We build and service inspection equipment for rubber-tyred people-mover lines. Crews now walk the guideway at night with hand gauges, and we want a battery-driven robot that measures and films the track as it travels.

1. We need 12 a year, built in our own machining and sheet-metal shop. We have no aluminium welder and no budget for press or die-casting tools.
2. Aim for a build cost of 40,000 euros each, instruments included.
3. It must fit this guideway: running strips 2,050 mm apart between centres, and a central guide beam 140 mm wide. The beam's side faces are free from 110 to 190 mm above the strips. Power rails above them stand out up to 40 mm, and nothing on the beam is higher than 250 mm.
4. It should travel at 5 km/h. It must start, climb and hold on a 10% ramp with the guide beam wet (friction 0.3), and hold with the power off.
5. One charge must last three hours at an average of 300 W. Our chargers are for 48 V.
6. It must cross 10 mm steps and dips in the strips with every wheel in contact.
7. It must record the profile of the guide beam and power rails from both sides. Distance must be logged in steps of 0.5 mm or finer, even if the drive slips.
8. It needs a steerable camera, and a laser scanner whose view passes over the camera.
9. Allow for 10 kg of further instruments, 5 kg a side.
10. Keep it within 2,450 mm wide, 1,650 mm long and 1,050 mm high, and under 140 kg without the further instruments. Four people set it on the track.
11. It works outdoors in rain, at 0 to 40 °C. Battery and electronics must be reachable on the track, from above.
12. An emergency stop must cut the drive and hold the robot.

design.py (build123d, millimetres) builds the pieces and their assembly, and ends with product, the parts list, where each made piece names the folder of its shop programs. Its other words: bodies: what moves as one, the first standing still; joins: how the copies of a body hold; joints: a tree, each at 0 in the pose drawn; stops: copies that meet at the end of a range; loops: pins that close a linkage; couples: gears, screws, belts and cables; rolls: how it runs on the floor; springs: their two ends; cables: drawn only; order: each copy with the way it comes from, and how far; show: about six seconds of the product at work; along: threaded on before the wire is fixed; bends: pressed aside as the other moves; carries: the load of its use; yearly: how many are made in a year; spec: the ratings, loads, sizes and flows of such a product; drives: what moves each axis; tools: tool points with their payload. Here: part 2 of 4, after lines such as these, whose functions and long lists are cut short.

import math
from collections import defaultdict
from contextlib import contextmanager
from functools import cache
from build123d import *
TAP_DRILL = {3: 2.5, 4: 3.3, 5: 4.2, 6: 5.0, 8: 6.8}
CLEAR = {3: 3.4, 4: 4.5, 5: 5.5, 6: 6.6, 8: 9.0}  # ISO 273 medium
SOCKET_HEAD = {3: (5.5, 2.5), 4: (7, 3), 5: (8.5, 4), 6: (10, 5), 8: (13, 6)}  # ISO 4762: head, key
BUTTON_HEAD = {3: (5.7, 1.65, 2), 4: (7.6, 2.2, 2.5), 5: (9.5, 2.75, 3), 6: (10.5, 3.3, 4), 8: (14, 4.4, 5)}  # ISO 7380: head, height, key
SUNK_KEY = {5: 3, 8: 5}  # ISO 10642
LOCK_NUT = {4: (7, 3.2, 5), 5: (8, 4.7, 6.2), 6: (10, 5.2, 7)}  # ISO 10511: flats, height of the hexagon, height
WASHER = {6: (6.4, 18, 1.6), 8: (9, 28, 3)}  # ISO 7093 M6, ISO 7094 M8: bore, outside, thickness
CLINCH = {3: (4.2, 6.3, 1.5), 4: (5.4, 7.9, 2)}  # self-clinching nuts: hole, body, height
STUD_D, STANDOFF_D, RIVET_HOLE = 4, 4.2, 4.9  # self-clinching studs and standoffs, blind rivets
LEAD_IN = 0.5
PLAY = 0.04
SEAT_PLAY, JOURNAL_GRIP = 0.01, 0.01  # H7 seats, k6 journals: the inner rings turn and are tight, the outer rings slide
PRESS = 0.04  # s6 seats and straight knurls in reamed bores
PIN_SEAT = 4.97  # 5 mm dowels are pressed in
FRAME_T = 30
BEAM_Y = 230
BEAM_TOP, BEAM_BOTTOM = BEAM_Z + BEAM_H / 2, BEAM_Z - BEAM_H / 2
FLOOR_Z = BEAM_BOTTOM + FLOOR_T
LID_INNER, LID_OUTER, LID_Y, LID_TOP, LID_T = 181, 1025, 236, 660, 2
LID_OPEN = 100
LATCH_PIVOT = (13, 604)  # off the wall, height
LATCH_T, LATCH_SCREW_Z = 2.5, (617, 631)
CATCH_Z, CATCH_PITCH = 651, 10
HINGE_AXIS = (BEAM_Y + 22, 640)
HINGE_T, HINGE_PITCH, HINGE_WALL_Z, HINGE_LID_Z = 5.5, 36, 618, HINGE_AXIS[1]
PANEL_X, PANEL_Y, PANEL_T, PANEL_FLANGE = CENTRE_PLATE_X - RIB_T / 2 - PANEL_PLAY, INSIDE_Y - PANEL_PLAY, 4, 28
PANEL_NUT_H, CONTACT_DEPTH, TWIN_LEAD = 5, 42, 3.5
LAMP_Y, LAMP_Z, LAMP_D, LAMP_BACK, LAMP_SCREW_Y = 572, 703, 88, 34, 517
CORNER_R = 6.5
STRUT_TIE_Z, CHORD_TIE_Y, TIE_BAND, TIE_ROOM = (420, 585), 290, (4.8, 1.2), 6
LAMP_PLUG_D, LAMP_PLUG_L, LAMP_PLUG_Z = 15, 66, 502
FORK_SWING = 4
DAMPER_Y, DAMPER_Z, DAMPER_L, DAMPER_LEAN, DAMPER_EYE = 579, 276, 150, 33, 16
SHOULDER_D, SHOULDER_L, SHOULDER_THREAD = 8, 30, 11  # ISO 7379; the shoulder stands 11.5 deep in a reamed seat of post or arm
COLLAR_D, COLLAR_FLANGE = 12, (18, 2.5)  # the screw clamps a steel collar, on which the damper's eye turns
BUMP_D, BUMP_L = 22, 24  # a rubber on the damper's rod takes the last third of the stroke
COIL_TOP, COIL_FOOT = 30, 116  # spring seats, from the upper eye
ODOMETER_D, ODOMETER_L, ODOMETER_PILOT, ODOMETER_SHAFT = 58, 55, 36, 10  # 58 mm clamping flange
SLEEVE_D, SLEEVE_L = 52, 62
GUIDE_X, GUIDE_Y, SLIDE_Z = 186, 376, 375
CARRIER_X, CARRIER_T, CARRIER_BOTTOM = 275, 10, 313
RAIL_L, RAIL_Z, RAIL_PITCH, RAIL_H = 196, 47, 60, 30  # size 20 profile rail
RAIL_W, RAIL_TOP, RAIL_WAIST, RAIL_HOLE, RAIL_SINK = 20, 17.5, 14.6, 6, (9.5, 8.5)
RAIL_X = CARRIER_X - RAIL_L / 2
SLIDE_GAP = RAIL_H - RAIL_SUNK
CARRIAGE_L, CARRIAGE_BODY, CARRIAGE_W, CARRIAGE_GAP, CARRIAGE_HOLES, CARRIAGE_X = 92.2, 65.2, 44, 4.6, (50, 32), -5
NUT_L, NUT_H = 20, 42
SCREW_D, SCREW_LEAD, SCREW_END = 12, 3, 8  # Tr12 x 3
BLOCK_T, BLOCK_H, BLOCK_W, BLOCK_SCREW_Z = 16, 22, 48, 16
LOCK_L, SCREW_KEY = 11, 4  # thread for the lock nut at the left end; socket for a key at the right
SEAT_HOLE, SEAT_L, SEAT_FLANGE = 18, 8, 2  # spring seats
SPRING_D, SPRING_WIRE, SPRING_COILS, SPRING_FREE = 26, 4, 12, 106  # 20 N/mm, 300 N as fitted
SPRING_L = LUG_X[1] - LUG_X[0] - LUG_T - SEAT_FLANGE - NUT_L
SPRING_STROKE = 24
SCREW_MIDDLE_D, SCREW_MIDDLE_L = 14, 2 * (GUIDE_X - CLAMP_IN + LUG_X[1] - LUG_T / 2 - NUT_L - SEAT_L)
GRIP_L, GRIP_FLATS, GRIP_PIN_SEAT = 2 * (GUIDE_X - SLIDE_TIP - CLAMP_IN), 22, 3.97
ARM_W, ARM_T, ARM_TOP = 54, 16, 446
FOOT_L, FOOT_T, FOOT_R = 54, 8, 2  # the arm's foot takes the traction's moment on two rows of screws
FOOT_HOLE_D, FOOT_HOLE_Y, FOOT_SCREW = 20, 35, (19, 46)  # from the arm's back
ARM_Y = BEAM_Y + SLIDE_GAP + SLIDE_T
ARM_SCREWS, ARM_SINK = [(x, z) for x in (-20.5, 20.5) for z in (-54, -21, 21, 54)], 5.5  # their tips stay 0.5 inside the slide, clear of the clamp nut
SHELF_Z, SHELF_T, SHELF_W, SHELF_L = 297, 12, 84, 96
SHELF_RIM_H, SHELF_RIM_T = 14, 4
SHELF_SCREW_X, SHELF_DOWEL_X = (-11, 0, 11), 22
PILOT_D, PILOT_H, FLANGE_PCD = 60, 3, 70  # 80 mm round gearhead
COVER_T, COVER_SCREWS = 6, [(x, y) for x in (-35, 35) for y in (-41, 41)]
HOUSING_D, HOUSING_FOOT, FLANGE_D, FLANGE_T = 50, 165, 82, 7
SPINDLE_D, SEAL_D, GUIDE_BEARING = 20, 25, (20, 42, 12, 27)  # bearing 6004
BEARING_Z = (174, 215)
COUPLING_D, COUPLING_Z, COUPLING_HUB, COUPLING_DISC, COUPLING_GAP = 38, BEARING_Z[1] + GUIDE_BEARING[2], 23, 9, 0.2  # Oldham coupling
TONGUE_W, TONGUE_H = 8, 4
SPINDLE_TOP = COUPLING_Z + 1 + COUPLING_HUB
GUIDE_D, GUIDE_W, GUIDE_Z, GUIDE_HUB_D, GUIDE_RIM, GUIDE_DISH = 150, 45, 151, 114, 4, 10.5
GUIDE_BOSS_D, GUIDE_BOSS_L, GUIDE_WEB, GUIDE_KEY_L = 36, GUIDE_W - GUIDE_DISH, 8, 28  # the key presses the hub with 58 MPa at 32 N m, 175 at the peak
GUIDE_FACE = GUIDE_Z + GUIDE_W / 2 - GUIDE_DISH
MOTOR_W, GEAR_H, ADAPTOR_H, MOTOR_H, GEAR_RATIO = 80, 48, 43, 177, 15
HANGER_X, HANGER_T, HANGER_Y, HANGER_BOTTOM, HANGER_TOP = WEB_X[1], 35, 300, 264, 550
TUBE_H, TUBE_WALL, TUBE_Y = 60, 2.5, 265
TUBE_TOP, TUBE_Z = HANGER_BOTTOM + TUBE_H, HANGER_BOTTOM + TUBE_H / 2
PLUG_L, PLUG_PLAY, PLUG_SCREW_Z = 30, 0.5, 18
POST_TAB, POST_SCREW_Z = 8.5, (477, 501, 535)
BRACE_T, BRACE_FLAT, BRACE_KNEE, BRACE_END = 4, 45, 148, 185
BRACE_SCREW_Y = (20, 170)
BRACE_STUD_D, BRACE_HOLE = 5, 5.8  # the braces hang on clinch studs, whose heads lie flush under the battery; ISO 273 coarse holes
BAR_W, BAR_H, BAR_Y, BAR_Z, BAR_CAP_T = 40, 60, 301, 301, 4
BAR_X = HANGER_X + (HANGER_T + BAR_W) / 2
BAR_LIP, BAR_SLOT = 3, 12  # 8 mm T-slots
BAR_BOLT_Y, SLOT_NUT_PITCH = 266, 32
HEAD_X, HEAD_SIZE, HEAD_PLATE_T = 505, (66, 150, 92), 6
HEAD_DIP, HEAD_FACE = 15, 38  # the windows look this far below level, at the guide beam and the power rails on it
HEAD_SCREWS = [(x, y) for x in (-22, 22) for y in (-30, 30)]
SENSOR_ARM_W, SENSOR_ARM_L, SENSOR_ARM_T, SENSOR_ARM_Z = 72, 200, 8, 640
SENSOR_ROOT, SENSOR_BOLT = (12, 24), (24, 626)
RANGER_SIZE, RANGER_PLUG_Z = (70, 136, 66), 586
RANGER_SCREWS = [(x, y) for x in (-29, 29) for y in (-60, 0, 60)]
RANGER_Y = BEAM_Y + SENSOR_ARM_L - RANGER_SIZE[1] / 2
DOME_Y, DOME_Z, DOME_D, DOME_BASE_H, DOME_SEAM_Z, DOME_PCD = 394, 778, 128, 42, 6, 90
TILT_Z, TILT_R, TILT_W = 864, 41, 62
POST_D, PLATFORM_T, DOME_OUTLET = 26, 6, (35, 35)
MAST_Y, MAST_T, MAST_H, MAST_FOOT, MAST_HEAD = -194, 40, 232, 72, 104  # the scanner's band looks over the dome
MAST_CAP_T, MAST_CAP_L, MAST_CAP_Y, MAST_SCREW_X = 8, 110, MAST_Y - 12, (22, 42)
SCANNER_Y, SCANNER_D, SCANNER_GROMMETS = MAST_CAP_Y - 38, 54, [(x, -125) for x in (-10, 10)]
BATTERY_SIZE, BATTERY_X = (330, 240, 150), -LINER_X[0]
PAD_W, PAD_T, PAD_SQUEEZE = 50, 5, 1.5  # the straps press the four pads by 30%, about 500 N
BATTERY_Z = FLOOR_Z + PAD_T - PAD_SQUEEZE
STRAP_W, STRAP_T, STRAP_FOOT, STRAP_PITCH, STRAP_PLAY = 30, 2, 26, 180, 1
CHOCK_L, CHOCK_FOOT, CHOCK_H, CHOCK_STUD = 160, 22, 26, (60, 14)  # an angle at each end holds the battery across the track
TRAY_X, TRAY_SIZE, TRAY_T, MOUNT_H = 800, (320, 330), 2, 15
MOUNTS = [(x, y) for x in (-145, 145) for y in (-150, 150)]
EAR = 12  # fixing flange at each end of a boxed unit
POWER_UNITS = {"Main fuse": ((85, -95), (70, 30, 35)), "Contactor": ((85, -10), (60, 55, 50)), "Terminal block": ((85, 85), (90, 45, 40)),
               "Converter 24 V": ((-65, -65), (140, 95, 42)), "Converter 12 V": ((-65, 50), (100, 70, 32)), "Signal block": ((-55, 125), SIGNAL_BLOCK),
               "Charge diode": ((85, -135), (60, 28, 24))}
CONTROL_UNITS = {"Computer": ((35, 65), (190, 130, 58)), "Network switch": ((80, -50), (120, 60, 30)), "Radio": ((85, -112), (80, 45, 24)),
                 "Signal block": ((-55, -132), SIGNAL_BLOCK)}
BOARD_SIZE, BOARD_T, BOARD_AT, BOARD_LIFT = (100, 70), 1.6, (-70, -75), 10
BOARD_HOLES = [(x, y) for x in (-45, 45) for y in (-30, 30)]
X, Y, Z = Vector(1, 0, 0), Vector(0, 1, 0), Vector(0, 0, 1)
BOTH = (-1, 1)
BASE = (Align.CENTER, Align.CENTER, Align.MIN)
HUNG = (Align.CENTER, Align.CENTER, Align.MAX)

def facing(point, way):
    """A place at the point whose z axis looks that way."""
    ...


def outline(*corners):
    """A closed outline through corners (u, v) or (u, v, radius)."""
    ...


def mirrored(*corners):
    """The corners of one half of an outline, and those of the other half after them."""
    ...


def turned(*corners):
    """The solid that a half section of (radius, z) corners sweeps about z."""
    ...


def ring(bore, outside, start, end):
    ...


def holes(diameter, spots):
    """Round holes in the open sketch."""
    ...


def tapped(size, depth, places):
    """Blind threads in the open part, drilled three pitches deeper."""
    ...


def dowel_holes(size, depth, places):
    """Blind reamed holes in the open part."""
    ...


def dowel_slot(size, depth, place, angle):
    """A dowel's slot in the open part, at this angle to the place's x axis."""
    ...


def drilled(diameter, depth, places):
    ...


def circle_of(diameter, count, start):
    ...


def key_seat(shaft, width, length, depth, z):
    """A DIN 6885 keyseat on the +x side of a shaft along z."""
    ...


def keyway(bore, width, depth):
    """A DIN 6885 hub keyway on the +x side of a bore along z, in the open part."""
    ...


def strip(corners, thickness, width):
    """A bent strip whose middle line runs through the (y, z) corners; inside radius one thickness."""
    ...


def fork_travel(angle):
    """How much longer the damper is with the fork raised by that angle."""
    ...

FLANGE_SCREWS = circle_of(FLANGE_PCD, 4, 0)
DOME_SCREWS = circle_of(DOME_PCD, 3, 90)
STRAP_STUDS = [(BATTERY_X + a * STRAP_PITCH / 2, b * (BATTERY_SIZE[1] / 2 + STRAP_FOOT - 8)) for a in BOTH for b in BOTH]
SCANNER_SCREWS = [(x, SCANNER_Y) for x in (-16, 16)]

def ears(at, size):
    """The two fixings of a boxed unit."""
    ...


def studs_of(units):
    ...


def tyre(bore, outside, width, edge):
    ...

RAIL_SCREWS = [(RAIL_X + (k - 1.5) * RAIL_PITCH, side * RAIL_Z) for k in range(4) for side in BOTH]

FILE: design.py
def make_clamp_grip():
    with BuildPart() as grip:
        with BuildSketch():
            RegularPolygon(GRIP_FLATS / 2, 6, major_radius=False)
            Circle(SCREW_MIDDLE_D / 2, mode=Mode.SUBTRACT)
        extrude(amount=GRIP_L / 2, both=True)
        drilled(GRIP_PIN_SEAT, GRIP_FLATS, [facing((0, GRIP_FLATS / 2, 0), Y)])
    return grip.part


def make_clamp_spring():
    return ring(SPRING_D - 2 * SPRING_WIRE, SPRING_D, 0, SPRING_L)


def make_spring_seat():  # pressed into the lug up to its flange; its sleeve runs inside the spring and keeps it from going solid
    bore, shank, spigot, c = SCREW_MIDDLE_D / 2 + 0.4, (SEAT_HOLE + PRESS) / 2, SPRING_D / 2 - SPRING_WIRE - 0.1, LEAD_IN
    sleeve, end, back = spigot - 0.3, SPRING_L - SEAT_L - SPRING_STROKE, -SEAT_FLANGE - SEAT_L
    return turned((bore, back), (shank - c, back), (shank, back + c), (shank, -SEAT_FLANGE), (SPRING_D / 2, -SEAT_FLANGE), (SPRING_D / 2, 0),
                  (spigot, 0), (spigot, SEAT_L), (sleeve, SEAT_L + 1), (sleeve, end - c), (sleeve - c / 2, end), (bore, end))


def make_wheel_arm():
    """An angle; origin on its back, level with the clamp screw."""
    low, top = SHELF_Z - SLIDE_Z, ARM_TOP - SLIDE_Z
    with BuildPart() as arm:
        with BuildSketch(Plane.YZ):
            add(outline((0, low), (0, top), (-ARM_T, top), (-ARM_T, low + FOOT_T, FOOT_R), (-FOOT_L, low + FOOT_T), (-FOOT_L, low)))
        extrude(amount=ARM_W / 2, both=True)
        with BuildSketch(Plane.XZ):
            SlotOverall(46, 30, rotation=90)
            with Locations(*[(0, side * 43) for side in BOTH]):
                Circle(14)
        extrude(amount=ARM_T, mode=Mode.SUBTRACT)
        for size, depth in ((CLEAR[5], ARM_T), (9.5, ARM_SINK)):
            drilled(size, depth, [facing((x, -ARM_T, z), -Y) for x, z in ARM_SCREWS])
        drilled(FOOT_HOLE_D, FOOT_T, [(0, -FOOT_HOLE_Y, low + FOOT_T)])
        drilled(CLEAR[6], FOOT_T, [(side * FOOT_SCREW[0], -FOOT_SCREW[1], low + FOOT_T) for side in BOTH])
        tapped(6, 14.5, [facing((x, -ARM_T / 2, low), -Z) for x in SHELF_SCREW_X])
        dowel_holes(PIN_SEAT, 6.5, [facing((side * SHELF_DOWEL_X, -ARM_T / 2, low), -Z) for side in BOTH])
    return arm.part


SHELF_BACK = GUIDE_Y - ARM_Y
SHELF_NECK, RIM_Y = ARM_W / 2 + SHELF_RIM_T + 1, (SHELF_L / 2 + 1, SHELF_BACK - ARM_T)


def shelf_tray():
    """The room inside the shelf's rim, open to the back."""
    return outline(*mirrored((SHELF_W / 2 - SHELF_RIM_T - 1, RIM_Y[0] + SHELF_RIM_T, 4.5), (SHELF_NECK - SHELF_RIM_T, RIM_Y[1]), (SHELF_NECK - SHELF_RIM_T, SHELF_BACK, 4.5)))


def make_wheel_shelf():
    """Origin on its top, on the wheel's axis. A rim round the arm's foot stiffens its neck."""
    w, half = SHELF_W / 2, SHELF_L / 2
    with BuildPart() as shelf:
        with BuildSketch():
            add(outline(*mirrored((w, -half, 4), (w, RIM_Y[0]), (SHELF_NECK, RIM_Y[1]), (ARM_W / 2, SHELF_BACK))))
            holes(PILOT_D, [(0, 0)])
            holes(FOOT_HOLE_D, [(0, SHELF_BACK - FOOT_HOLE_Y)])
            holes(CLEAR[6], FLANGE_SCREWS)
            holes(4, COVER_SCREWS)
            holes(6, [(side * FOOT_SCREW[0], SHELF_BACK - FOOT_SCREW[1]) for side in BOTH])
            holes(CLEAR[6], [(x, SHELF_BACK - ARM_T / 2) for x in SHELF_SCREW_X])
            holes(5, [(-SHELF_DOWEL_X, SHELF_BACK - ARM_T / 2)])
        extrude(amount=-SHELF_T)
        dowel_slot(5, SHELF_T, (SHELF_DOWEL_X, SHELF_BACK - ARM_T / 2), 0)
        with BuildSketch():
            add(outline(*mirrored((w, RIM_Y[0]), (SHELF_NECK, RIM_Y[1]))))
            add(shelf_tray(), mode=Mode.SUBTRACT)
        extrude(amount=SHELF_RIM_H)
    return shelf.part


def make_idler_cover():
    with BuildPart() as cover:
        with BuildSketch():
            RectangleRounded(SHELF_W, SHELF_L, 4)
            holes(6, FLANGE_SCREWS)
            holes(CLEAR[4], COVER_SCREWS)
        extrude(amount=COVER_T)
        Cylinder((PILOT_D - PLAY) / 2, PILOT_H, align=HUNG)
    return cover.part


def make_spindle_housing():
    """Origin on the face of its flange."""
    face = SHELF_Z - SHELF_T
    foot, seat, bore, pilot, c = HOUSING_FOOT - face, BEARING_Z[0] - face, (GUIDE_BEARING[1] + SEAT_PLAY) / 2, (PILOT_D - PLAY) / 2, LEAD_IN
    way, top = GUIDE_BEARING[1] / 2 + 0.1, COUPLING_Z - face  # the outer rings slide in, and lie between the shoulder and the sleeve
    with BuildPart() as housing:
        add(turned((17.5 + c, foot), (HOUSING_D / 2 - c, foot), (HOUSING_D / 2, foot + c), (HOUSING_D / 2, -FLANGE_T), (FLANGE_D / 2, -FLANGE_T), (FLANGE_D / 2, 0),
                   (pilot, 0), (pilot, 6 - c), (pilot - c, 6), (way + c, 6), (way, 6 - c), (way, top + 1), (bore, top), (bore, seat), (17.5, seat), (17.5, foot + c)))
        drilled(CLEAR[6], FLANGE_T, FLANGE_SCREWS)
    return housing.part


def make_spindle():
    """Origin level with the floor of the wheel's dish."""
    r, s, c = (SPINDLE_D + JOURNAL_GRIP) / 2, (SPINDLE_D - PLAY / 2) / 2, LEAD_IN
    foot, journal, high, free, top = 1 - GUIDE_BOSS_L, *(z - GUIDE_FACE for z in (*BEARING_Z, COUPLING_Z, SPINDLE_TOP))
    low = journal + GUIDE_BEARING[2]
    with BuildPart() as shaft:
        add(turned((0, foot), (s - c, foot), (s, foot + c), (s, journal), (r, journal), (r, low), (12.5, low), (12.5, high), (r, high),
                   (r, free), (s, free), (s, top - c), (s - c, top), (0, top)))
        tapped(8, 19, [facing((0, 0, foot), -Z)])
        add(key_seat(SPINDLE_D, 6, GUIDE_KEY_L, 3.5, foot / 2), mode=Mode.SUBTRACT)
        add(key_seat(SPINDLE_D, 6, 20, 3.5, top - COUPLING_HUB / 2), mode=Mode.SUBTRACT)
    return shaft.part


def make_seal_sleeve():  # the seal runs on it; the end screw clamps hub, sleeve and inner ring to the spindle's collar
    bore, r, length, c = SPINDLE_D / 2, SEAL_D / 2, BEARING_Z[0] - GUIDE_FACE, LEAD_IN
    return turned((bore, 0), (r, 0), (r, length - 1.5), (r - c, length), (bore, length))


def make_bearing_spacer():  # between the outer rings, 0.1 shorter than the spindle's collar: it pushes the lower one home
    return ring(COUPLING_D, GUIDE_BEARING[1] - 0.1, 0, BEARING_Z[1] - BEARING_Z[0] - GUIDE_BEARING[2] - 0.1)


def make_bearing_sleeve():
    return ring(COUPLING_D + 1.2, GUIDE_BEARING[1] - 0.1, 0, SHELF_Z - PILOT_H - COUPLING_Z - 0.3)


def make_guide_hub():
    """Dished on top; the boss underneath holds the long key."""
    r, b, w, c = GUIDE_HUB_D / 2, SPINDLE_D / 2, GUIDE_W / 2, LEAD_IN
    dish, inside = w - GUIDE_DISH, GUIDE_HUB_D / 2 - GUIDE_RIM
    with BuildPart() as centre:
        add(turned((b, dish - c), (b + c, dish), (inside, dish), (inside, w), (r, w), (r, -w), (b + c, -w), (b, c - w)))
        add(ring(GUIDE_BOSS_D, 2 * inside, -w, dish - GUIDE_WEB), mode=Mode.SUBTRACT)
        keyway(SPINDLE_D, 6, 2.8)
        with PolarLocations(39, 6):
            Hole(5)
    return centre.part


def make_guide_tyre():
    return tyre(GUIDE_HUB_D, GUIDE_D, GUIDE_W, 15)


# ================================================================ hangers and sensor mounts
def make_hanger_post():
    """Origin on the wall, at the beam's lower edge."""
    def shape(*corners):
        return outline(*[(BEAM_Y - y, z - BEAM_BOTTOM, *radius) for y, z, *radius in corners])

    tab = BEAM_Y + POST_TAB
    with BuildPart() as post:
        with BuildSketch(Plane.YZ):
            add(shape((BEAM_Y, HANGER_TOP), (tab, HANGER_TOP), (tab, 518, CORNER_R), (260, 518), (HANGER_Y, TUBE_TOP), (HANGER_Y, HANGER_BOTTOM),
                      (TUBE_Y, HANGER_BOTTOM), (TUBE_Y, TUBE_TOP + 6), (BEAM_Y, BEAM_BOTTOM)))
            add(shape((264, 455, CORNER_R), (241, 455, CORNER_R), (270, 340, CORNER_R), (289, 340, CORNER_R)), mode=Mode.SUBTRACT)
        extrude(amount=HANGER_T / 2, both=True)
        tapped(6, 12, [facing((0, BEAM_Y - TUBE_Y, TUBE_Z + side * PLUG_SCREW_Z - BEAM_BOTTOM), Y) for side in BOTH])
        with BuildSketch(Plane.XZ.offset(POST_TAB)):
            with Locations((0, sum(POST_SCREW_Z[:2]) / 2 - BEAM_BOTTOM)):
                RectangleRounded(HANGER_T - 6, 48, 5.5)
        extrude(amount=60, mode=Mode.SUBTRACT)
        drilled(CLEAR[5], POST_TAB, [facing((0, 0, z - BEAM_BOTTOM), Y) for z in POST_SCREW_Z])
        drilled(CLEAR[6], HANGER_T, [facing((HANGER_T / 2, BEAM_Y - BAR_BOLT_Y - SLOT_NUT_PITCH / 2, BAR_Z - BEAM_BOTTOM), X)])
    return post.part


def make_tube_plug():
    with BuildPart() as plug:
        with BuildSketch(Plane.XZ):
            RectangleRounded(HANGER_T - 2 * TUBE_WALL - PLUG_PLAY, TUBE_H - 2 * TUBE_WALL - PLUG_PLAY, 2)
            holes(CLEAR[6], [(0, side * PLUG_SCREW_Z) for side in BOTH])
        extrude(amount=-PLUG_L)
        drilled(CLEAR[6], HANGER_T, [facing((HANGER_T / 2, TUBE_Y - BAR_BOLT_Y + SLOT_NUT_PITCH / 2, BAR_Z - TUBE_Z), X)])
    return plug.part


def make_hanger_tube():
    with BuildPart() as tube:
        with BuildSketch(Plane.XZ):
            Rectangle(HANGER_T, TUBE_H)
            Rectangle(HANGER_T - 2 * TUBE_WALL, TUBE_H - 2 * TUBE_WALL, mode=Mode.SUBTRACT)
        extrude(amount=TUBE_Y, both=True)
        drilled(CLEAR[6], HANGER_T, [facing((HANGER_T / 2, end * (BAR_BOLT_Y - SLOT_NUT_PITCH / 2), BAR_Z - TUBE_Z), X) for end in BOTH])
        drilled(RIVET_HOLE, TUBE_WALL, [(0, end * BRACE_SCREW_Y[1], TUBE_H / 2) for end in BOTH])
    return tube.part


BRACE_LINE = mirrored((-BRACE_END, BRACE_T / 2), (-BRACE_KNEE, BRACE_T / 2), (-BRACE_FLAT, BEAM_BOTTOM - TUBE_TOP - BRACE_T / 2))


def make_hanger_brace():
    with BuildPart() as brace:
        add(strip(BRACE_LINE, BRACE_T, HANGER_T))
        drilled(BRACE_HOLE, BRACE_T, [(0, end * BRACE_SCREW_Y[0], BEAM_BOTTOM - TUBE_TOP) for end in BOTH])
        drilled(RIVET_HOLE, BRACE_T, [(0, end * BRACE_SCREW_Y[1], BRACE_T) for end in BOTH])
    return brace.part


def bar_section():
    """A 40 x 60 profile with a T-slot in each face and a screw port in the middle."""
    with BuildSketch() as section:
        RectangleRounded(BAR_W, BAR_H, 1.5)
        for turn, reach in ((0, BAR_H / 2), (90, BAR_W / 2), (180, BAR_H / 2), (270, BAR_W / 2)):
            slot = outline(*mirrored((4.1, reach + 1), (4.1, reach - BAR_LIP), (8, reach - BAR_LIP), (8, reach - BAR_SLOT)))
            add(slot, rotation=turn, mode=Mode.SUBTRACT)
        with GridLocations(28, 38, 2, 2):
            RectangleRounded(8, 18, 1, mode=Mode.SUBTRACT)
        with GridLocations(0, 22, 1, 2):
            RectangleRounded(12, 11, 1, mode=Mode.SUBTRACT)
        Circle(TAP_DRILL[5] / 2, mode=Mode.SUBTRACT)
    return section.sketch


def make_sensor_bar():
    with BuildPart() as bar:
        with BuildSketch(Plane.XZ):
            add(bar_section())
        extrude(amount=BAR_Y, both=True)
        drilled(5, 12, [facing((0, end * BAR_Y, 0), end * Y) for end in BOTH])
    return bar.part


def make_bar_cap():
    with BuildPart() as cap:
        with BuildSketch():
            RectangleRounded(BAR_W, BAR_H, 1.5)
            Circle(CLEAR[5] / 2, mode=Mode.SUBTRACT)
        extrude(amount=BAR_CAP_T)
    return cap.part


def make_head_plate():
    reach = HEAD_X - BAR_X
    with BuildPart() as plate:
        with BuildSketch():
            add(outline((-BAR_W / 2, -28, 4), (reach - 33, -42, 4), (reach + 33, -42, 4), (reach + 33, 42, 4), (reach - 33, 42, 4), (-BAR_W / 2, 28, 4)))
            holes(CLEAR[6], [(0, side * SLOT_NUT_PITCH / 2) for side in BOTH])
            holes(CLEAR[5], [(reach + x, y) for x, y in HEAD_SCREWS])
        extrude(amount=HEAD_PLATE_T)
    return plate.part


def make_sensor_arm():
    """Origin on the wall, at its top face."""
    with BuildPart() as arm:
        with BuildSketch():
            with Locations((0, -SENSOR_ARM_L / 2)):
                Rectangle(SENSOR_ARM_W, SENSOR_ARM_L)
            with Locations((0, -38)):
                RectangleRounded(SENSOR_ARM_W - 24, 36, 7, mode=Mode.SUBTRACT)
            holes(CLEAR[4], [(x, BEAM_Y - RANGER_Y + y) for x, y in RANGER_SCREWS])
        extrude(amount=-SENSOR_ARM_T)
        Box(SENSOR_ARM_W, *SENSOR_ROOT, align=(Align.CENTER, Align.MAX, Align.MAX))
        drilled(CLEAR[5], SENSOR_ROOT[0], [facing((side * SENSOR_BOLT[0], 0, SENSOR_BOLT[1] - SENSOR_ARM_Z), Y) for side in BOTH])
        with Locations(facing((0, BEAM_Y - DOME_Y, -SENSOR_ARM_T), -Z)):
            CounterSinkHole(CLEAR[8] / 2, 9, counter_sink_angle=90)
    return arm.part


def make_camera_post():
    length, r = DOME_Z - PLATFORM_T - SENSOR_ARM_Z, POST_D / 2
    with BuildPart() as post:
        add(turned((0, 0), (24, 0), (24, 2), (r, 9, 14), (r, length), (0, length)))
        tapped(8, 21, [facing((0, 0, 0), -Z), (0, 0, length)])
    return post.part


def make_camera_platform():
    with BuildPart() as disc:
        with BuildSketch():
            Circle(DOME_D / 2 - 2)
            holes(CLEAR[4], DOME_SCREWS)
            holes(16, [DOME_OUTLET])
        extrude(amount=-PLATFORM_T)
        CounterSinkHole(CLEAR[8] / 2, 9, counter_sink_angle=90)
    return disc.part


def make_mast():
    """A lattice of two bays that widens to its head."""
    def edge(z):
        return (MAST_FOOT + (MAST_HEAD - MAST_FOOT) * z / MAST_H) / 2 - 6

    low, mid, top = 22, MAST_H / 2 + 5, MAST_H - 18
    with BuildPart() as mast:
        with BuildSketch(Plane.XZ):
            add(outline(*mirrored((MAST_FOOT / 2, 0), (MAST_HEAD / 2, MAST_H))))
            add(outline(*mirrored((edge(low), low, CORNER_R), (0, mid - 6, CORNER_R))), mode=Mode.SUBTRACT)
            add(outline(*mirrored((edge(mid) - 4, mid + 2, CORNER_R), (0, top - 4, CORNER_R))), mode=Mode.SUBTRACT)
            for side in BOTH:
                add(outline((side * edge(low + 14), low + 14, CORNER_R), (side * edge(mid - 4), mid - 4, CORNER_R), (side * 6, mid - 4, CORNER_R)), mode=Mode.SUBTRACT)
                add(outline((side * edge(mid + 6), mid + 6, CORNER_R), (side * edge(top), top, CORNER_R), (side * 5, top, CORNER_R)), mode=Mode.SUBTRACT)
        extrude(amount=MAST_T / 2, both=True)
        tapped(6, 14, [facing((side * MAST_SCREW_X[0], 0, 0), -Z) for side in BOTH])
        tapped(5, 10, [(side * MAST_SCREW_X[1], MAST_CAP_Y - MAST_Y, MAST_H) for side in BOTH])
    return mast.part


def make_mast_head():
    w, back, front = MAST_HEAD / 2, 44, 44 - MAST_CAP_L
    with BuildPart() as plate:
        with BuildSketch():
            add(outline(*mirrored((SCANNER_D / 2, front, 8), (w, -MAST_T / 2, 8), (w, back, 4))))
            add(outline(*mirrored((30, back - 6, 3.5), (0, 4, 3.5))), mode=Mode.SUBTRACT)
            for side in BOTH:
                add(outline((side * (w - 6), 8, 3.5), (side * (w - 6), back - 2, 3.5), (side * 12, 8, 3.5)), mode=Mode.SUBTRACT)
            holes(CLEAR[5], [(side * MAST_SCREW_X[1], 0) for side in BOTH])
            holes(CLEAR[4], [(x, y - MAST_CAP_Y) for x, y in SCANNER_SCREWS])
        extrude(amount=MAST_CAP_T)
    return plate.part


# ================================================================ in the bays
def tray(units, standoffs=()):
    with BuildPart() as sheet:
        with BuildSketch():
            RectangleRounded(*TRAY_SIZE, 8)
            holes(CLEAR[4], MOUNTS)
            holes(STUD_D, studs_of(units))
            if standoffs:
                holes(STANDOFF_D, standoffs)
        extrude(amount=-TRAY_T)
    return sheet.part


def make_power_tray():
    return tray(POWER_UNITS)


def make_control_tray():
    return tray(CONTROL_UNITS, [(BOARD_AT[0] + x, BOARD_AT[1] + y) for x, y in BOARD_HOLES])


def make_battery_pad():
    with BuildPart() as pad:
        with BuildSketch():
            RectangleRounded(PAD_W, PAD_W, 6)
        extrude(amount=PAD_T)
    return pad.part


def make_battery_chock():
    """An angle; origin on the floor, under the face that the battery meets."""
    mid = STRAP_T / 2
    with BuildPart() as chock:
        add(strip([(CHOCK_FOOT, mid), (mid, mid), (mid, CHOCK_H)], STRAP_T, CHOCK_L))
        drilled(CLEAR[4], STRAP_T, [(side * CHOCK_STUD[0], CHOCK_STUD[1], STRAP_T) for side in BOTH])
    return chock.part


STRAP_Y = (BATTERY_SIZE[1] + STRAP_T) / 2 + STRAP_PLAY
STRAP_LINE = mirrored((-STRAP_Y - STRAP_FOOT, STRAP_T / 2), (-STRAP_Y, STRAP_T / 2), (-STRAP_Y, BATTERY_Z - FLOOR_Z + BATTERY_SIZE[2] + STRAP_T / 2))


def make_battery_strap():
    with BuildPart() as strap:
        add(strip(STRAP_LINE, STRAP_T, STRAP_W))
        drilled(CLEAR[4], STRAP_T, [(0, y, STRAP_T) for _, y in STRAP_STUDS[:2]])
    return strap.part


def make_trigger_board():
    with BuildPart() as board:
        with BuildSketch():
            Rectangle(*BOARD_SIZE)
            holes(3.2, BOARD_HOLES)
        extrude(amount=BOARD_T)
    return board.part


# ================================================================ bought: fasteners and bearings
def screw(size, length, head, key):
    """A shank under a head of (radius, z) corners, with a hexagon socket."""
    r, top = size / 2, max(c[1] for c in head)
    with BuildPart() as part:
        add(turned((0, -length), (r - 0.1 * size, -length), (r, 0.1 * size - length), *head, (0, top)))
        with BuildSketch(Plane.XY.offset(top)):
            RegularPolygon(key / 2, 6, major_radius=False)
        extrude(amount=-0.45 * size, mode=Mode.SUBTRACT)
    return part.part


def make_socket_screw(size, length):
    head, key = SOCKET_HEAD[size]
    return screw(size, length, [(size / 2, 0), (head / 2, 0), (head / 2, 0.9 * size), (head / 2 - 0.1 * size, size)], key)


def make_button_screw(size, length):
    head, high, key = BUTTON_HEAD[size]
    return screw(size, length, [(size / 2, 0), (head / 2, 0), (head / 2, 0.15 * high), (0.4 * head, 0.65 * high), (0.65 * key, high)], key)


def make_liner_screw():  # ISO 7380-2 M3 x 6
    return screw(3, 6, [(1.5, 0), (3.45, 0), (3.45, 0.7), (2.6, 0.7), (1.3, 1.65)], 2)


def make_sunk_screw(size, length):
    return screw(size, length, [(size / 2, -0.62 * size), (1.12 * size, 0)], SUNK_KEY[size])


def make_set_screw(size, length):
    return screw(size, length, [(size / 2, 0)], size / 2)


def make_shoulder_screw():  # ISO 7379
    r = (SHOULDER_D - PLAY) / 2
    return screw(6, SHOULDER_THREAD, [(3, -2.5), (2.2, -2), (2.2, 0), (r, 0), (r, SHOULDER_L), (6.5, SHOULDER_L), (6.5, SHOULDER_L + 5.5)], 4)


def hexagon(flats, bore, height):
    with BuildPart() as nut:
        with BuildSketch():
            RegularPolygon(flats / 2, 6, major_radius=False)
            Circle(bore / 2, mode=Mode.SUBTRACT)
        extrude(amount=height)
    return nut.part


def make_lock_nut(size):
    flats, low, high = LOCK_NUT[size]
    with BuildPart() as nut:
        add(hexagon(flats, size, low))
        add(turned((size / 2, low), (0.47 * flats, low), (0.47 * flats, high - 0.6), (0.4 * flats, high), (size / 2, high)))
    return nut.part


def make_panel_nut():
    return hexagon(27, 22, PANEL_NUT_H)


def make_standoff():
    return ring(3, STANDOFF_D, 0, TRAY_T + BOARD_LIFT)


def make_stud(length, size=STUD_D):
    return turned((0, 0), (size / 2, 0), (size / 2, length - 0.5), (size / 2 - 0.5, length), (0, length))


def make_clinch_nut(size):
    hole, body, height = CLINCH[size]
    return turned((size / 2, -0.9), (hole / 2, -0.9), (hole / 2, 0), (body / 2, 0), (body / 2, height), (size / 2, height))


def make_flange_nut():  # DIN 6923
    with BuildPart() as nut:
        add(hexagon(13, 8, 8))
        add(turned((4, 0), (8.95, 0), (8.95, 1.2), (6.5, 2.3), (4, 2.3)))
    return nut.part


def make_blind_rivet():
    grip = BRACE_T + TUBE_WALL
    return turned((0, 2), (2.5, 1.8), (5, 0.7), (5, 0), (2.4, 0), (2.4, -grip), (3.5, -grip - 0.5), (3.5, -grip - 2.5), (2.3, -grip - 5), (0, -grip - 6))


def make_stay_eye():
    with BuildPart() as eye:
        with BuildSketch():
            Circle(4.5)
            Rectangle(4, 10, align=(Align.CENTER, Align.MIN))
            Circle(CLEAR[4] / 2, mode=Mode.SUBTRACT)
        extrude(amount=1)
        with Locations(facing((0, 7, 2), Y)):
            Cylinder(2, 7, align=BASE)
    return eye.part


def make_washer(size):
    bore, outside, thickness = WASHER[size]
    return ring(bore, outside, 0, thickness)


def make_dowel(diameter, length):
    return turned((0, 0), (diameter / 2 - 0.4, 0), (diameter / 2, 1), (diameter / 2, length - 1), (diameter / 2 - 0.4, length), (0, length))


def make_key(width, length):
    return key_seat(0, width, length, 0, 0)


def make_inner_ring(bore, outside, width, land):
    return ring(bore, land, 0, width)


def make_outer_ring(bore, outside, width, land):
    shield, lip = land / 2 + 0.3, outside / 2 - 3
    return turned((shield, 0.3), (lip, 0.3), (lip, 0), (outside / 2, 0), (outside / 2, width), (lip, width), (lip, width - 0.3), (shield, width - 0.3))


def make_bush(bore, length, flange):
    return turned((bore / 2, 1), (flange / 2, 1), (flange / 2, 0), (bore / 2 + 1, 0), (bore / 2 + 1, 1 - length), (bore / 2, 1 - length))


def make_shaft_seal():
    r = SEAL_D / 2
    return turned((r + 1, 0), (17.5, 0), (17.5, 7), (16, 7), (16, 1.5), (r + 2, 1.5), (r + 2, 6), (r, 6), (r, 5), (r + 1, 3))


def make_grommet(hole, bore, sheet):
    r = hole / 2
    return turned((0, 2), (r + 2.5, 2), (r + 2.5, 0), (r, 0), (r, -sheet), (r + 1, -sheet), (r, -sheet - 2), (bore / 2, -sheet - 2), (bore / 2, 1.4), (0, 1.4))

def make_cable_tie(depth, thickness=FRAME_T):
    """Round a member of that depth and thickness, and the cables on its inner face."""
    width, band = TIE_BAND
    x, y = thickness / 2, depth / 2
    with BuildPart() as tie:
        with BuildSketch():
            add(outline((x + band, y + band, band), (x + band, -y - band, band), (-x - TIE_ROOM - band, -y - band, 5), (-x - TIE_ROOM - band, y + band, 5)))
            add(outline((x, y), (x, -y), (-x - TIE_ROOM, -y, 5 - band), (-x - TIE_ROOM, y, 5 - band)), mode=Mode.SUBTRACT)
        extrude(amount=width / 2, both=True)
        with Locations((-x - TIE_ROOM - 2.5, 0, 0)):
            Box(5, 7, 7)
    return tie.part


def make_sleeve_tie():
    """Round the odometer's sleeve, and the cable on its -y side."""
    width, band = TIE_BAND
    room = TIE_ROOM - 1
    with BuildPart() as tie:
        with BuildSketch():
            with Locations((0, -room / 2)):
                SlotCenterToCenter(room, SLEEVE_D + 2 * band, rotation=90)
                SlotCenterToCenter(room, SLEEVE_D, rotation=90, mode=Mode.SUBTRACT)
        extrude(amount=width / 2, both=True)
        with Locations((0, SLEEVE_D / 2 + 2.8, 0)):
            Box(7, 5, 7)
    return tie.part


def make_slot_nut():
    with BuildPart() as nut:
        with BuildSketch():
            Rectangle(15.4, SLOT_NUT_PITCH + 16)
            holes(6, [(0, side * SLOT_NUT_PITCH / 2) for side in BOTH])
        extrude(amount=-7)
    return nut.part


def make_rubber_mount():
    with BuildPart() as mount:
        Cylinder(7.5, MOUNT_H, align=BASE)
        with Locations((0, 0, MOUNT_H / 2)):
            Cylinder(2, MOUNT_H + 20)
    return mount.part


def make_buffer():
    return turned((0, -12), (3, -12), (3, 0), (12.5, 0), (12.5, 10, 4), (0, 10))


# ================================================================ bought: linear guides and clamp screw
def rail_bar(length, play):
    w, waist, h = RAIL_W / 2 + play, RAIL_WAIST / 2 + play, RAIL_TOP + play
    with BuildPart() as bar:
        with BuildSketch(Plane.YZ):
            add(outline(*mirrored((w, 0), (w, 8), (waist, 10), (waist, 12), (w, 14), (w, h))))
        extrude(amount=length / 2, both=True)
    return bar.part


def make_rail():
    with BuildPart() as rail:
        add(rail_bar(RAIL_L, 0))
        with Locations(*[(x - RAIL_X, 0, RAIL_TOP) for x, z in RAIL_SCREWS if z > 0]):
            CounterBoreHole(RAIL_HOLE / 2, RAIL_SINK[0] / 2, RAIL_SINK[1])
    return rail.part


def make_carriage():
    with BuildPart() as carriage:
        with Locations((0, 0, CARRIAGE_GAP)):
            Box(CARRIAGE_BODY, CARRIAGE_W, RAIL_H - CARRIAGE_GAP, align=BASE)
            Box(CARRIAGE_L, CARRIAGE_W - 1.5, RAIL_H - CARRIAGE_GAP - 1.5, align=BASE)
        add(rail_bar(RAIL_L, 0.1), mode=Mode.SUBTRACT)
        drilled(5, 6, [(a * CARRIAGE_HOLES[0] / 2, b * CARRIAGE_HOLES[1] / 2, RAIL_H) for a in BOTH for b in BOTH])
    return carriage.part


def make_clamp_screw():
    shoulder, end = CARRIER_X - BLOCK_T - 1.1, CARRIER_X - 1
    with BuildPart() as rod:
        Cylinder((SCREW_MIDDLE_D - PLAY) / 2, SCREW_MIDDLE_L)
        Cylinder(SCREW_D / 2, 2 * shoulder)
        Cylinder((SCREW_END - PLAY) / 2, 2 * end)
        drilled(4, SCREW_MIDDLE_D, [facing((0, SCREW_MIDDLE_D / 2, 0), Y)])
        with Locations((0, 0, -CARRIER_X)):
            Cylinder(SCREW_END / 2, LOCK_L, align=HUNG)
            Cylinder((SCREW_END - PLAY) / 2, 2, align=BASE)
        with BuildSketch(Plane.XY.offset(end)):
            RegularPolygon(SCREW_KEY / 2, 6, major_radius=False)
        extrude(amount=-6, mode=Mode.SUBTRACT)
    return rod.part


def make_clamp_nut():  # it runs between the slide's inner ledges, and so can't turn
    with BuildPart() as nut:
        Box(NUT_L, SLIDE_GAP - 0.4, NUT_H)
        with Locations(facing((-NUT_L / 2, 0, 0), -X)):
            Cylinder(SPRING_D / 2 - SPRING_WIRE - 0.1, SEAT_L, align=BASE)
        drilled(SCREW_D + 0.1, NUT_L + SEAT_L, [facing((NUT_L / 2, 0, 0), X)])
    return nut.part


# ================================================================ bought: damper and odometer
def damper_eye(z):
    with BuildPart() as eye:
        with BuildSketch(Plane.YZ):
            with Locations((0, z)):
                Circle(10)
                Circle(COLLAR_D / 2, mode=Mode.SUBTRACT)
        extrude(amount=DAMPER_EYE / 2 - 0.1, both=True)
    return eye.part


PISTON = (-62, -56)


def make_damper_body():
    """Origin in the upper eye; the rod leaves along -z."""
    top, bottom = PISTON[1] - fork_travel(FORK_SWING), PISTON[0] - fork_travel(-FORK_SWING)
    with BuildPart() as body:
        add(turned((0, -8), (7, -8), (7, -14), (12, -16), (12, 7 - COIL_TOP), (22, 7 - COIL_TOP), (22, -COIL_TOP), (13, -COIL_TOP), (13, bottom - 10),
                   (4.05, bottom - 10), (4.05, bottom), (10, bottom), (10, top), (0, top)))
        with Locations((0, 0, 7 - COIL_TOP)):
            with PolarLocations(17, 8):
                Cylinder(2.5, 4, align=HUNG, mode=Mode.SUBTRACT)
        add(damper_eye(0))
    return body.part


def make_damper_rod():
    with BuildPart() as rod:
        add(turned((0, PISTON[1]), (9.95, PISTON[1]), (9.95, PISTON[0]), (4, PISTON[0]), (4, -COIL_FOOT), (20, -COIL_FOOT), (20, -COIL_FOOT - 3),
                   (7, -COIL_FOOT - 7), (7, 8 - DAMPER_L), (0, 8 - DAMPER_L)))
        add(damper_eye(-DAMPER_L))
    return rod.part


def make_bump_rubber():
    r, top = BUMP_D / 2, BUMP_L - COIL_FOOT
    return turned((4, -COIL_FOOT), (r, -COIL_FOOT), (r, top - 10), (r - 4, top), (4, top))


def make_damper_spring():
    wire, height = 5, COIL_FOOT - COIL_TOP
    with BuildPart() as coil:
        with BuildLine():
            path = Helix((height - wire) / 7, height - wire, 17, center=(0, 0, wire / 2))
        with BuildSketch(Plane(path @ 0, z_dir=path % 0)):
            Circle(wire / 2)
        sweep(is_frenet=True)
    return coil.part


def make_odometer_case():
    r, pilot = ODOMETER_D / 2, ODOMETER_PILOT / 2
    return turned((5.05, -12), (pilot, -12), (pilot, 0), (r, 0), (r, ODOMETER_L - 8), (0, ODOMETER_L - 8), (0, 20), (5.05, 20))


def make_odometer_cap():
    return turned((0, -8), (ODOMETER_D / 2, -8), (ODOMETER_D / 2, 0, 2), (7, 0), (7, 8), (5, 8), (5, 16), (0, 16))


def make_odometer_shaft():
    return turned((0, -30), (ODOMETER_SHAFT / 2, -30), (ODOMETER_SHAFT / 2, 19.9), (0, 19.9))


def make_odometer_coupling():
    with BuildPart() as coupling:
        add(ring(ODOMETER_SHAFT, 25, 0, 30))
        for z in (11, 14.5, 18):
            add(ring(19, 25, z, z + 1), mode=Mode.SUBTRACT)
    return coupling.part


# ================================================================ bought: servo gearmotor; origins on the gearhead's face
MOTOR_Z = GEAR_H + ADAPTOR_H
MOTOR_PILOT, MOTOR_BOLTS, ADAPTOR_FLANGE = 70, circle_of(90, 4, 45), 16  # 80 mm servo flange
MOTOR_SOCKET, HUB_SCREW = (20, MOTOR_W / 2 + 14, MOTOR_Z + 115), (14.2, 5, MOTOR_Z - 23)


def make_coupling_hub():  # the tongue lies at 45 degrees to the keyway, so that two hubs face to face cross
    with BuildPart() as hub:
        with Locations(Location((0, 0, COUPLING_HUB), (0, 0, 45))):
            Box(COUPLING_D, TONGUE_W - PLAY / 2, TONGUE_H, align=BASE)
        chamfer(hub.edges().group_by(Axis.Z)[-1], LEAD_IN)
        Cylinder(COUPLING_D / 2, COUPLING_HUB, align=BASE)
        Cylinder(COUPLING_D / 2, COUPLING_HUB + TONGUE_H, align=BASE, mode=Mode.INTERSECT)
        Hole(SPINDLE_D / 2)
        drilled(SPINDLE_D + 1, TONGUE_H, [(0, 0, COUPLING_HUB + TONGUE_H)])
        keyway(SPINDLE_D, 6, 2.8)
        drilled(5, 10, [facing((-COUPLING_D / 2, 0, COUPLING_HUB / 2), -X)])
    return hub.part


def make_coupling_disc():  # it slides on both tongues and takes up the offset between gearhead and spindle
    with BuildPart() as disc:
        add(ring(SPINDLE_D + 1.5, COUPLING_D, -COUPLING_DISC / 2, COUPLING_DISC / 2))
        with Locations(*[Location((0, 0, way * COUPLING_DISC / 2), (0, 0, -45 * way)) for way in BOTH]):
            Box(COUPLING_D + 2, TONGUE_W, 2 * TONGUE_H, mode=Mode.SUBTRACT)
    return disc.part


def make_gearhead_case():
    r, pilot = MOTOR_W / 2, (PILOT_D - PLAY) / 2
    with BuildPart() as case:
        add(turned((10.05, -PILOT_H), (pilot, -PILOT_H), (pilot, 0), (r, 0), (r, GEAR_H), (28, GEAR_H), (28, 18), (10.05, 18)))
        drilled(6, 12, [facing((x, y, 0), -Z) for x, y in FLANGE_SCREWS])
    return case.part


def make_gearhead_output():
    with BuildPart() as shaft:
        add(turned((0, -39), (SPINDLE_D / 2, -39), (SPINDLE_D / 2, 18.1), (27, 18.1), (27, GEAR_H - 1), (7.2, GEAR_H - 1), (7.2, 25.8), (0, 25.8)))
        add(key_seat(SPINDLE_D, 6, 28, 3.5, -22))
    return shaft.part


def make_gearhead_input():  # sun shaft with its slit clamping hub
    x, y, z = HUB_SCREW
    with BuildPart() as sun:
        add(turned((0, 26), (7, 26), (7, MOTOR_Z - 36), (19, MOTOR_Z - 36), (19, MOTOR_Z - 8), (9.5, MOTOR_Z - 8), (9.5, MOTOR_Z - 33), (0, MOTOR_Z - 33)))
        with Locations((14, 0, MOTOR_Z - 18)):
            Box(14, 1.5, 28, mode=Mode.SUBTRACT)
        for diameter, depth in ((9, 20 - y), (CLEAR[5], 20), (5, 40)):
            drilled(diameter, depth, [facing((x, 20, z), Y)])
    return sun.part


def make_gearhead_adaptor():
    with BuildPart() as adaptor:
        with Locations((0, 0, GEAR_H)):
            Cylinder(MOTOR_W / 2, ADAPTOR_H, align=BASE)
        with BuildSketch(Plane.XY.offset(MOTOR_Z)):
            RectangleRounded(MOTOR_W + 0.2, MOTOR_W + 0.2, 5)
        extrude(amount=-ADAPTOR_FLANGE)
        Hole(7.05)
        for diameter, depth in ((MOTOR_PILOT, PILOT_H + 1), (46, 36.1)):
            drilled(diameter, depth, [(0, 0, MOTOR_Z)])
        drilled(10, MOTOR_W / 2, [facing((HUB_SCREW[0], MOTOR_W / 2, HUB_SCREW[2]), Y)])
        drilled(CLEAR[5], ADAPTOR_FLANGE, [(x, y, MOTOR_Z) for x, y in MOTOR_BOLTS])
    return adaptor.part


def make_motor_case():
    top = MOTOR_Z + MOTOR_H
    with BuildPart() as case:
        with BuildSketch(Plane.XY.offset(MOTOR_Z)):
            RectangleRounded(MOTOR_W, MOTOR_W, 5)
        extrude(amount=MOTOR_H - 22)
        with BuildSketch(Plane.XY.offset(top)):  # encoder cover
            Rectangle(MOTOR_W - 2, MOTOR_W - 2)
            chamfer(vertices(), 9)
        extrude(amount=-22)
        with Locations(*[(1.15 * x, 1.15 * y, MOTOR_Z + 8) for x, y in MOTOR_BOLTS]):
            Box(20, 20, 20, align=BASE, mode=Mode.SUBTRACT)
        drilled(5, 8, [(x, y, MOTOR_Z + 8) for x, y in MOTOR_BOLTS])
        with Locations((0, 0, MOTOR_Z)):
            Cylinder((MOTOR_PILOT - PLAY) / 2, PILOT_H, align=HUNG)
        add(turned((0, MOTOR_Z - PILOT_H), (9.55, MOTOR_Z - PILOT_H), (9.55, MOTOR_Z + 14), (33, MOTOR_Z + 14), (33, top - 5), (0, top - 5)), mode=Mode.SUBTRACT)
        with Locations(*[facing((side * MOTOR_SOCKET[0], *MOTOR_SOCKET[1:]), Y) for side in BOTH]):  # power and encoder plugs
            Cylinder(10, 14, align=HUNG)
    return case.part


def make_motor_stator():
    return ring(42, 66, MOTOR_Z + 20, MOTOR_Z + 110)


def make_motor_brake():
    return ring(19.1, 66, MOTOR_Z + 118, MOTOR_Z + 150)


def make_motor_encoder():
    return ring(19.1, 44, MOTOR_Z + 156, MOTOR_Z + MOTOR_H - 5)


def make_motor_rotor():
    return turned((0, MOTOR_Z - 32), (9.5, MOTOR_Z - 32), (9.5, MOTOR_Z + 22), (20.5, MOTOR_Z + 22), (20.5, MOTOR_Z + 108), (9.5, MOTOR_Z + 108), (9.5, MOTOR_Z + 168), (0, MOTOR_Z + 168))


# ================================================================ bought: sensors and lamps, their insides
def make_dome_base():
    r = DOME_D / 2
    with BuildPart() as base:
        add(turned((0, 0), (r - 2, 0), (r, 3), (r, DOME_BASE_H, 1.5), (20, DOME_BASE_H), (20, 14), (0, 14)))
        add(ring(DOME_D - 2, DOME_D, DOME_SEAM_Z, DOME_SEAM_Z + 1), mode=Mode.SUBTRACT)  # the seam of its bottom cover
        drilled(4, 9, [facing((x, y, 0), -Z) for x, y in DOME_SCREWS])
    return base.part


def make_dome_yoke():
    seat, axis = DOME_BASE_H + 0.1, TILT_Z - DOME_Z
    with BuildPart() as yoke:
        add(turned((0, 14.1), (19.95, 14.1), (19.95, seat), (61, seat), (60, seat + 8, 3), (53, seat + 14, 6), (52, axis + TILT_R - 3, 32), (0, axis + TILT_R - 3)))
        with BuildSketch(Plane.YZ):
            with Locations((0, axis)):
                Circle(TILT_R + 1)
                with Locations((-30, 10)):
                    Rectangle(80, 76)
        extrude(amount=TILT_W / 2 + 0.1, both=True, mode=Mode.SUBTRACT)
        drilled(10.1, TILT_W + 20, [facing((TILT_W / 2 + 10, 0, axis), X)])
    return yoke.part


def make_dome_head():
    with BuildPart() as head:
        Cylinder(TILT_R, TILT_W, rotation=(0, 90, 0))
        fillet(head.edges().filter_by(GeomType.CIRCLE), 5)
        Cylinder(5, TILT_W + 18, rotation=(0, 90, 0))
        drilled(32, 9, [facing((0, -TILT_R, 0), -Y)])
    return head.part


def make_dome_lens():
    return turned((0, 0), (16, 0), (16, 3), (8, 5), (0, 5))


def make_ranger_case():
    w, length, h = RANGER_SIZE
    with BuildPart() as case:
        Box(w, length, h, align=HUNG)
        chamfer(case.edges().filter_by(Axis.Y), 1.5)
        with Locations((0, -length / 2, -h / 2)):
            Box(w - 4, 2, h - 10)  # the window's bezel
            Box(w - 10, 4, h - 16, mode=Mode.SUBTRACT)
        drilled(4, 9, RANGER_SCREWS)
        with Locations(facing((0, length / 2, RANGER_PLUG_Z - SENSOR_ARM_Z + SENSOR_ARM_T), Y)):
            Cylinder(7, 12, align=BASE)
    return case.part


def make_ranger_window():
    with BuildPart() as window:
        Box(RANGER_SIZE[0] - 10, 1.5, RANGER_SIZE[2] - 16, align=(Align.CENTER, Align.MAX, Align.CENTER))
    return window.part


def make_profile_head():
    w, length, h = HEAD_SIZE
    lean, look = HEAD_FACE * math.tan(math.radians(HEAD_DIP)), (-X).rotate(Axis.Y, -HEAD_DIP)
    with BuildPart() as case:
        with BuildSketch(Plane.XZ):  # the windows look inward, under bar and tube
            add(outline((-w / 2, 0), (-w / 2, HEAD_FACE - h), (lean - w / 2, -h), (w / 2, -h, 5), (w / 2, 0)))
        extrude(amount=length / 2, both=True)
        drilled(30, 4, [Location(Plane(((lean - w) / 2, y, HEAD_FACE / 2 - h), x_dir=Y, z_dir=look)) for y in (-48, 48)])
        drilled(5, 10, HEAD_SCREWS)
        with Locations(*[facing((10, end * length / 2, -45), end * Y) for end in BOTH]):
            Cylinder(8, 22, align=BASE)
    return case.part


def make_junction_box():
    with BuildPart() as box:
        with BuildSketch():
            RectangleRounded(BAR_W - 4, 110, 5)
        extrude(amount=34)
        with Locations(*[(0, side * SLOT_NUT_PITCH / 2, 34) for side in BOTH]):
            CounterBoreHole(CLEAR[6] / 2, 5.5, 28)
    return box.part


def make_scanner_base():
    with BuildPart() as base:
        add(turned((0, 0), (SCANNER_D / 2, 0), (SCANNER_D / 2, 24), (0, 24)))
        drilled(4, 9, [facing((x, 0, 0), -Z) for x, _ in SCANNER_SCREWS])
    return base.part


def make_scanner_band():
    return turned((0, 24), (SCANNER_D / 2, 24), (SCANNER_D / 2, 32), (0, 32))


def make_scanner_cap():
    return turned((0, 32), (SCANNER_D / 2 - 1, 32), (SCANNER_D / 2 - 1, 48), (17, 62, 3), (0, 62))


def make_lamp_shell():
    """Origin in the middle of the lamp; it shines along -y."""
    r, drop = LAMP_D / 2, BEAM_TOP - LAMP_Z
    with BuildPart() as shell:
        add(turned((0, -16), (r - 1, -16), (r - 1, LAMP_BACK, 40), (0, LAMP_BACK)), rotation=(-90, 0, 0))
        with Locations((0, 2, drop)):
            Box(20, 22, -drop - 25, align=BASE)
        with BuildSketch(Plane.XY.offset(drop)):
            with Locations((0, (LAMP_Y - LAMP_SCREW_Y) / 2 - 2)):
                RectangleRounded(26, LAMP_Y - LAMP_SCREW_Y + 20, 5)
            holes(CLEAR[5], [(x, LAMP_Y - LAMP_SCREW_Y) for x in (-7, 7)])
        extrude(amount=3)
    return shell.part


def make_lamp_rim():
    r = LAMP_D / 2
    return turned((r - 5, 0), (r, 0), (r, 9, 3), (r - 5, 9))


def make_lamp_lens():
    r = LAMP_D / 2 - 5
    return turned((0, 0), (r, 0), (r, 8), (r / 2, 12, 80), (0, 12))


def make_lamp_plug():
    """A mated M12 plug and socket, with the coupling nut in the middle; it hangs in the lamp's cable, between two ties."""
    r, end = LAMP_PLUG_D / 2, LAMP_PLUG_L / 2
    half = [(2.5, end), (4, end), (r - 1, end - 12), (r - 1, 9), (r, 8)]
    return turned(*half, *[(u, -v) for u, v in reversed(half)])


def make_marker_lamp():
    return turned((0, 0), (22, 0), (22, 8), (18, 9), (17, 26, 10), (0, 26))


def panel_device(*head):
    """An M22 barrel with its contacts, under a head of (radius, z) corners."""
    return turned((0, -CONTACT_DEPTH), (9, -CONTACT_DEPTH), (9, -16), (11, -16), (11, 0), *head)


def make_contact_housing(lead, spots):
    """A sealed cup that screws on the barrel behind the panel nut, with a gland for each lead."""
    floor_z = PANEL_T + PANEL_NUT_H - CONTACT_DEPTH - 4
    with BuildPart() as cup:
        add(turned((11, 0), (14.5, 0), (14.5, floor_z - 2, 2), (9, floor_z - 2), (9, floor_z - 7), (0, floor_z - 7), (0, floor_z), (12.5, floor_z), (12.5, -7), (11, -7)))
        drilled(lead + 0.2, 7, [(0, y, floor_z) for y in spots])
    return cup.part


def make_green_button():
    return panel_device((16, 0), (16, 5), (13, 6), (13, 10, 3), (0, 10))


def make_steel_button():
    return panel_device((15, 0), (14, 3), (10, 3), (10, 2.5), (9, 2.5), (9, 3.5), (0, 3.5))


def make_stop_button():
    return panel_device((15, 0), (15, 11), (10, 11), (10, 18), (20, 18), (20, 32, 9), (0, 32))


def make_beacon():
    return panel_device((17, 0), (17, 4), (19, 4), (19, 48, 3), (0, 48))


def make_isolator():
    with BuildPart() as switch:
        add(panel_device((15, 0), (15, 8), (0, 8)))
        with Locations((0, 0, 8)):
            Box(7, 28, 14, align=BASE)
    return switch.part


# ================================================================ bought: lid fittings; origins on their axes
def make_latch_base():
    off, low = LATCH_PIVOT
    with BuildPart() as base:
        with BuildSketch(Plane.YZ):
            add(outline((off, -12), (off, 33), (off - LATCH_T, 33), (off - LATCH_T, 6), (-3, 4), (-4, -4), (-12, -4), (-12, -8), (off - LATCH_T, -12)))
        extrude(amount=7, both=True)
        Cylinder(1.5, 22, rotation=(0, 90, 0))
        drilled(CLEAR[4], LATCH_T, [facing((0, off, z - low), Y) for z in LATCH_SCREW_Z])
    return base.part


def make_latch_lever():
    top = CATCH_Z + 5.5 - LATCH_PIVOT[1]
    with BuildPart() as lever:
        with BuildSketch(Plane.YZ):
            add(outline((3.5, -3.5, 3), (3.5, 33), (-4, 33), (-4, -3.5, 3)))
            Circle(1.55, mode=Mode.SUBTRACT)
        extrude(amount=9, both=True)
        with BuildSketch(Plane.YZ):
            add(outline((5, -5), (5, 35), (-2.5, 35), (-2.5, 8), (-5, 8), (-5, -5)))
        extrude(amount=7.1, both=True, mode=Mode.SUBTRACT)
        drilled(8.4, 2, [facing((0, -4, z - LATCH_PIVOT[1]), -Y) for z in LATCH_SCREW_Z])
        with BuildLine():
            FilletPolyline((-8, 2.2, 22), (-12, 2.2, 22), (-12, 2.2, top), (12, 2.2, top), (12, 2.2, 22), (8, 2.2, 22), radius=2.5)
        with BuildSketch(Plane.YZ.offset(-8)):
            with Locations((2.2, 22)):
                Circle(1)
        sweep()
    return lever.part


def make_latch_catch():
    with BuildPart() as catch:
        with BuildSketch(Plane.YZ):
            add(outline((0, -4.5), (0, 4.5), (-5.5, 4.5), (-12, 1.5), (-11.5, 0.4), (-5.3, 3.2), (-2, 3.2), (-2, -4.5)))
        extrude(amount=9, both=True)
        drilled(CLEAR[3], 2, [facing((side * CATCH_PITCH / 2, 0, 0), Y) for side in BOTH])
        drilled(6, 10, [facing((side * CATCH_PITCH / 2, -12, 0), -Y) for side in BOTH])
    return catch.part


def hinge_plate(face, z):
    with BuildPart() as plate:
        with Locations((0, face + HINGE_T / 2, z)):
            Box(HINGE_PITCH + 10, HINGE_T, 14)
        drilled(CLEAR[4], HINGE_T, [facing((side * HINGE_PITCH / 2, face, z), -Y) for side in BOTH])
    return plate.part


def make_hinge_base():
    wall_face, low = BEAM_Y - HINGE_AXIS[0], HINGE_WALL_Z - HINGE_AXIS[1]
    stop = [tuple(Vector(-7.5, z).rotate(Axis.Z, -LID_OPEN))[:2] for z in (6, 2)]  # where the open leaf lies
    plate = hinge_plate(wall_face, low)
    with BuildPart() as base:
        add(plate)
        with BuildSketch(Plane.YZ):
            Circle(6)
            add(outline((wall_face + 2, low - 7), (stop[0][0], -14), *stop, (-6, 0), (-7, -13), (wall_face + 2, low + 7)))
        extrude(amount=6, both=True)
        Cylinder(3, 26, rotation=(0, 90, 0))
    return base.part


def make_hinge_leaf():
    lid_face = LID_Y - HINGE_AXIS[0]
    plate = hinge_plate(lid_face, 0)
    with BuildPart() as leaf:
        add(plate)
        with BuildSketch(Plane.YZ):
            Circle(6)
            Rectangle(-lid_face, 12, align=(Align.MAX, Align.CENTER))
            Circle(3.02, mode=Mode.SUBTRACT)
        extrude(amount=13, both=True)
        Box(12.2, 15, 14, mode=Mode.SUBTRACT)
    return leaf.part


# ================================================================ bought: electrical units
def make_boxed_unit(size, fins=0):
    """A case on a fixing flange, with its plug on top and cooling fins if it needs them."""
    length, width, height = size
    with BuildPart() as unit:
        with BuildSketch():
            RectangleRounded(length + 2 * EAR, width, 3)
            holes(CLEAR[4], ears((0, 0), size))
        extrude(amount=2)
        Box(length, width, height, align=BASE)
        with Locations((0, 0, height)):
            Box(0.6 * length, 12, 8, align=BASE)
            for k in range(fins):
                with GridLocations(0, 24 + k * (width - 28) / fins, 1, 2):
                    Box(length, 2, 6, align=BASE)
    return unit.part


def make_battery():
    with BuildPart() as pack:
        Box(*BATTERY_SIZE, align=BASE)
        fillet(pack.edges().filter_by(Axis.X).group_by(Axis.Z)[-1], STRAP_T)
        with Locations((-BATTERY_SIZE[0] / 2, -60, BATTERY_SIZE[2] - 40)):
            Box(28, 36, 16)
    return pack.part


# ================================================================ where everything goes, in the order of assembly
# Screws without a lock nut go in with medium threadlocker; the liners' go in dry on their nylon patch, since threadlocker cracks PC
PLACES, BODIES = defaultdict(list), defaultdict(list, frame=[])
JOINS, JOINTS, STOPS, LOOPS, COUPLES, SPRINGS, BENDS, WHEELS, DRIVES, CABLES = ([] for _ in range(10))
ORDER = [[]]  # the open list of steps is the last
# A piece serves a mirrored place turned over: it is symmetric in its own x, or in the axis named here.
FLIP = {"Slide": "z"} | dict.fromkeys(["Centre plate", "End plate", "Liner", "Side frame", "Handle", "Key 6x20", "Key 6x28", "Spindle", "Guide hub", "Gearhead output", "Coupling hub",
                                       "Coupling disc", "Head plate", "Profile head", "Clamp nut", "Strut tie", "Chord tie", "Leg tie", "Arm tie"], "y")
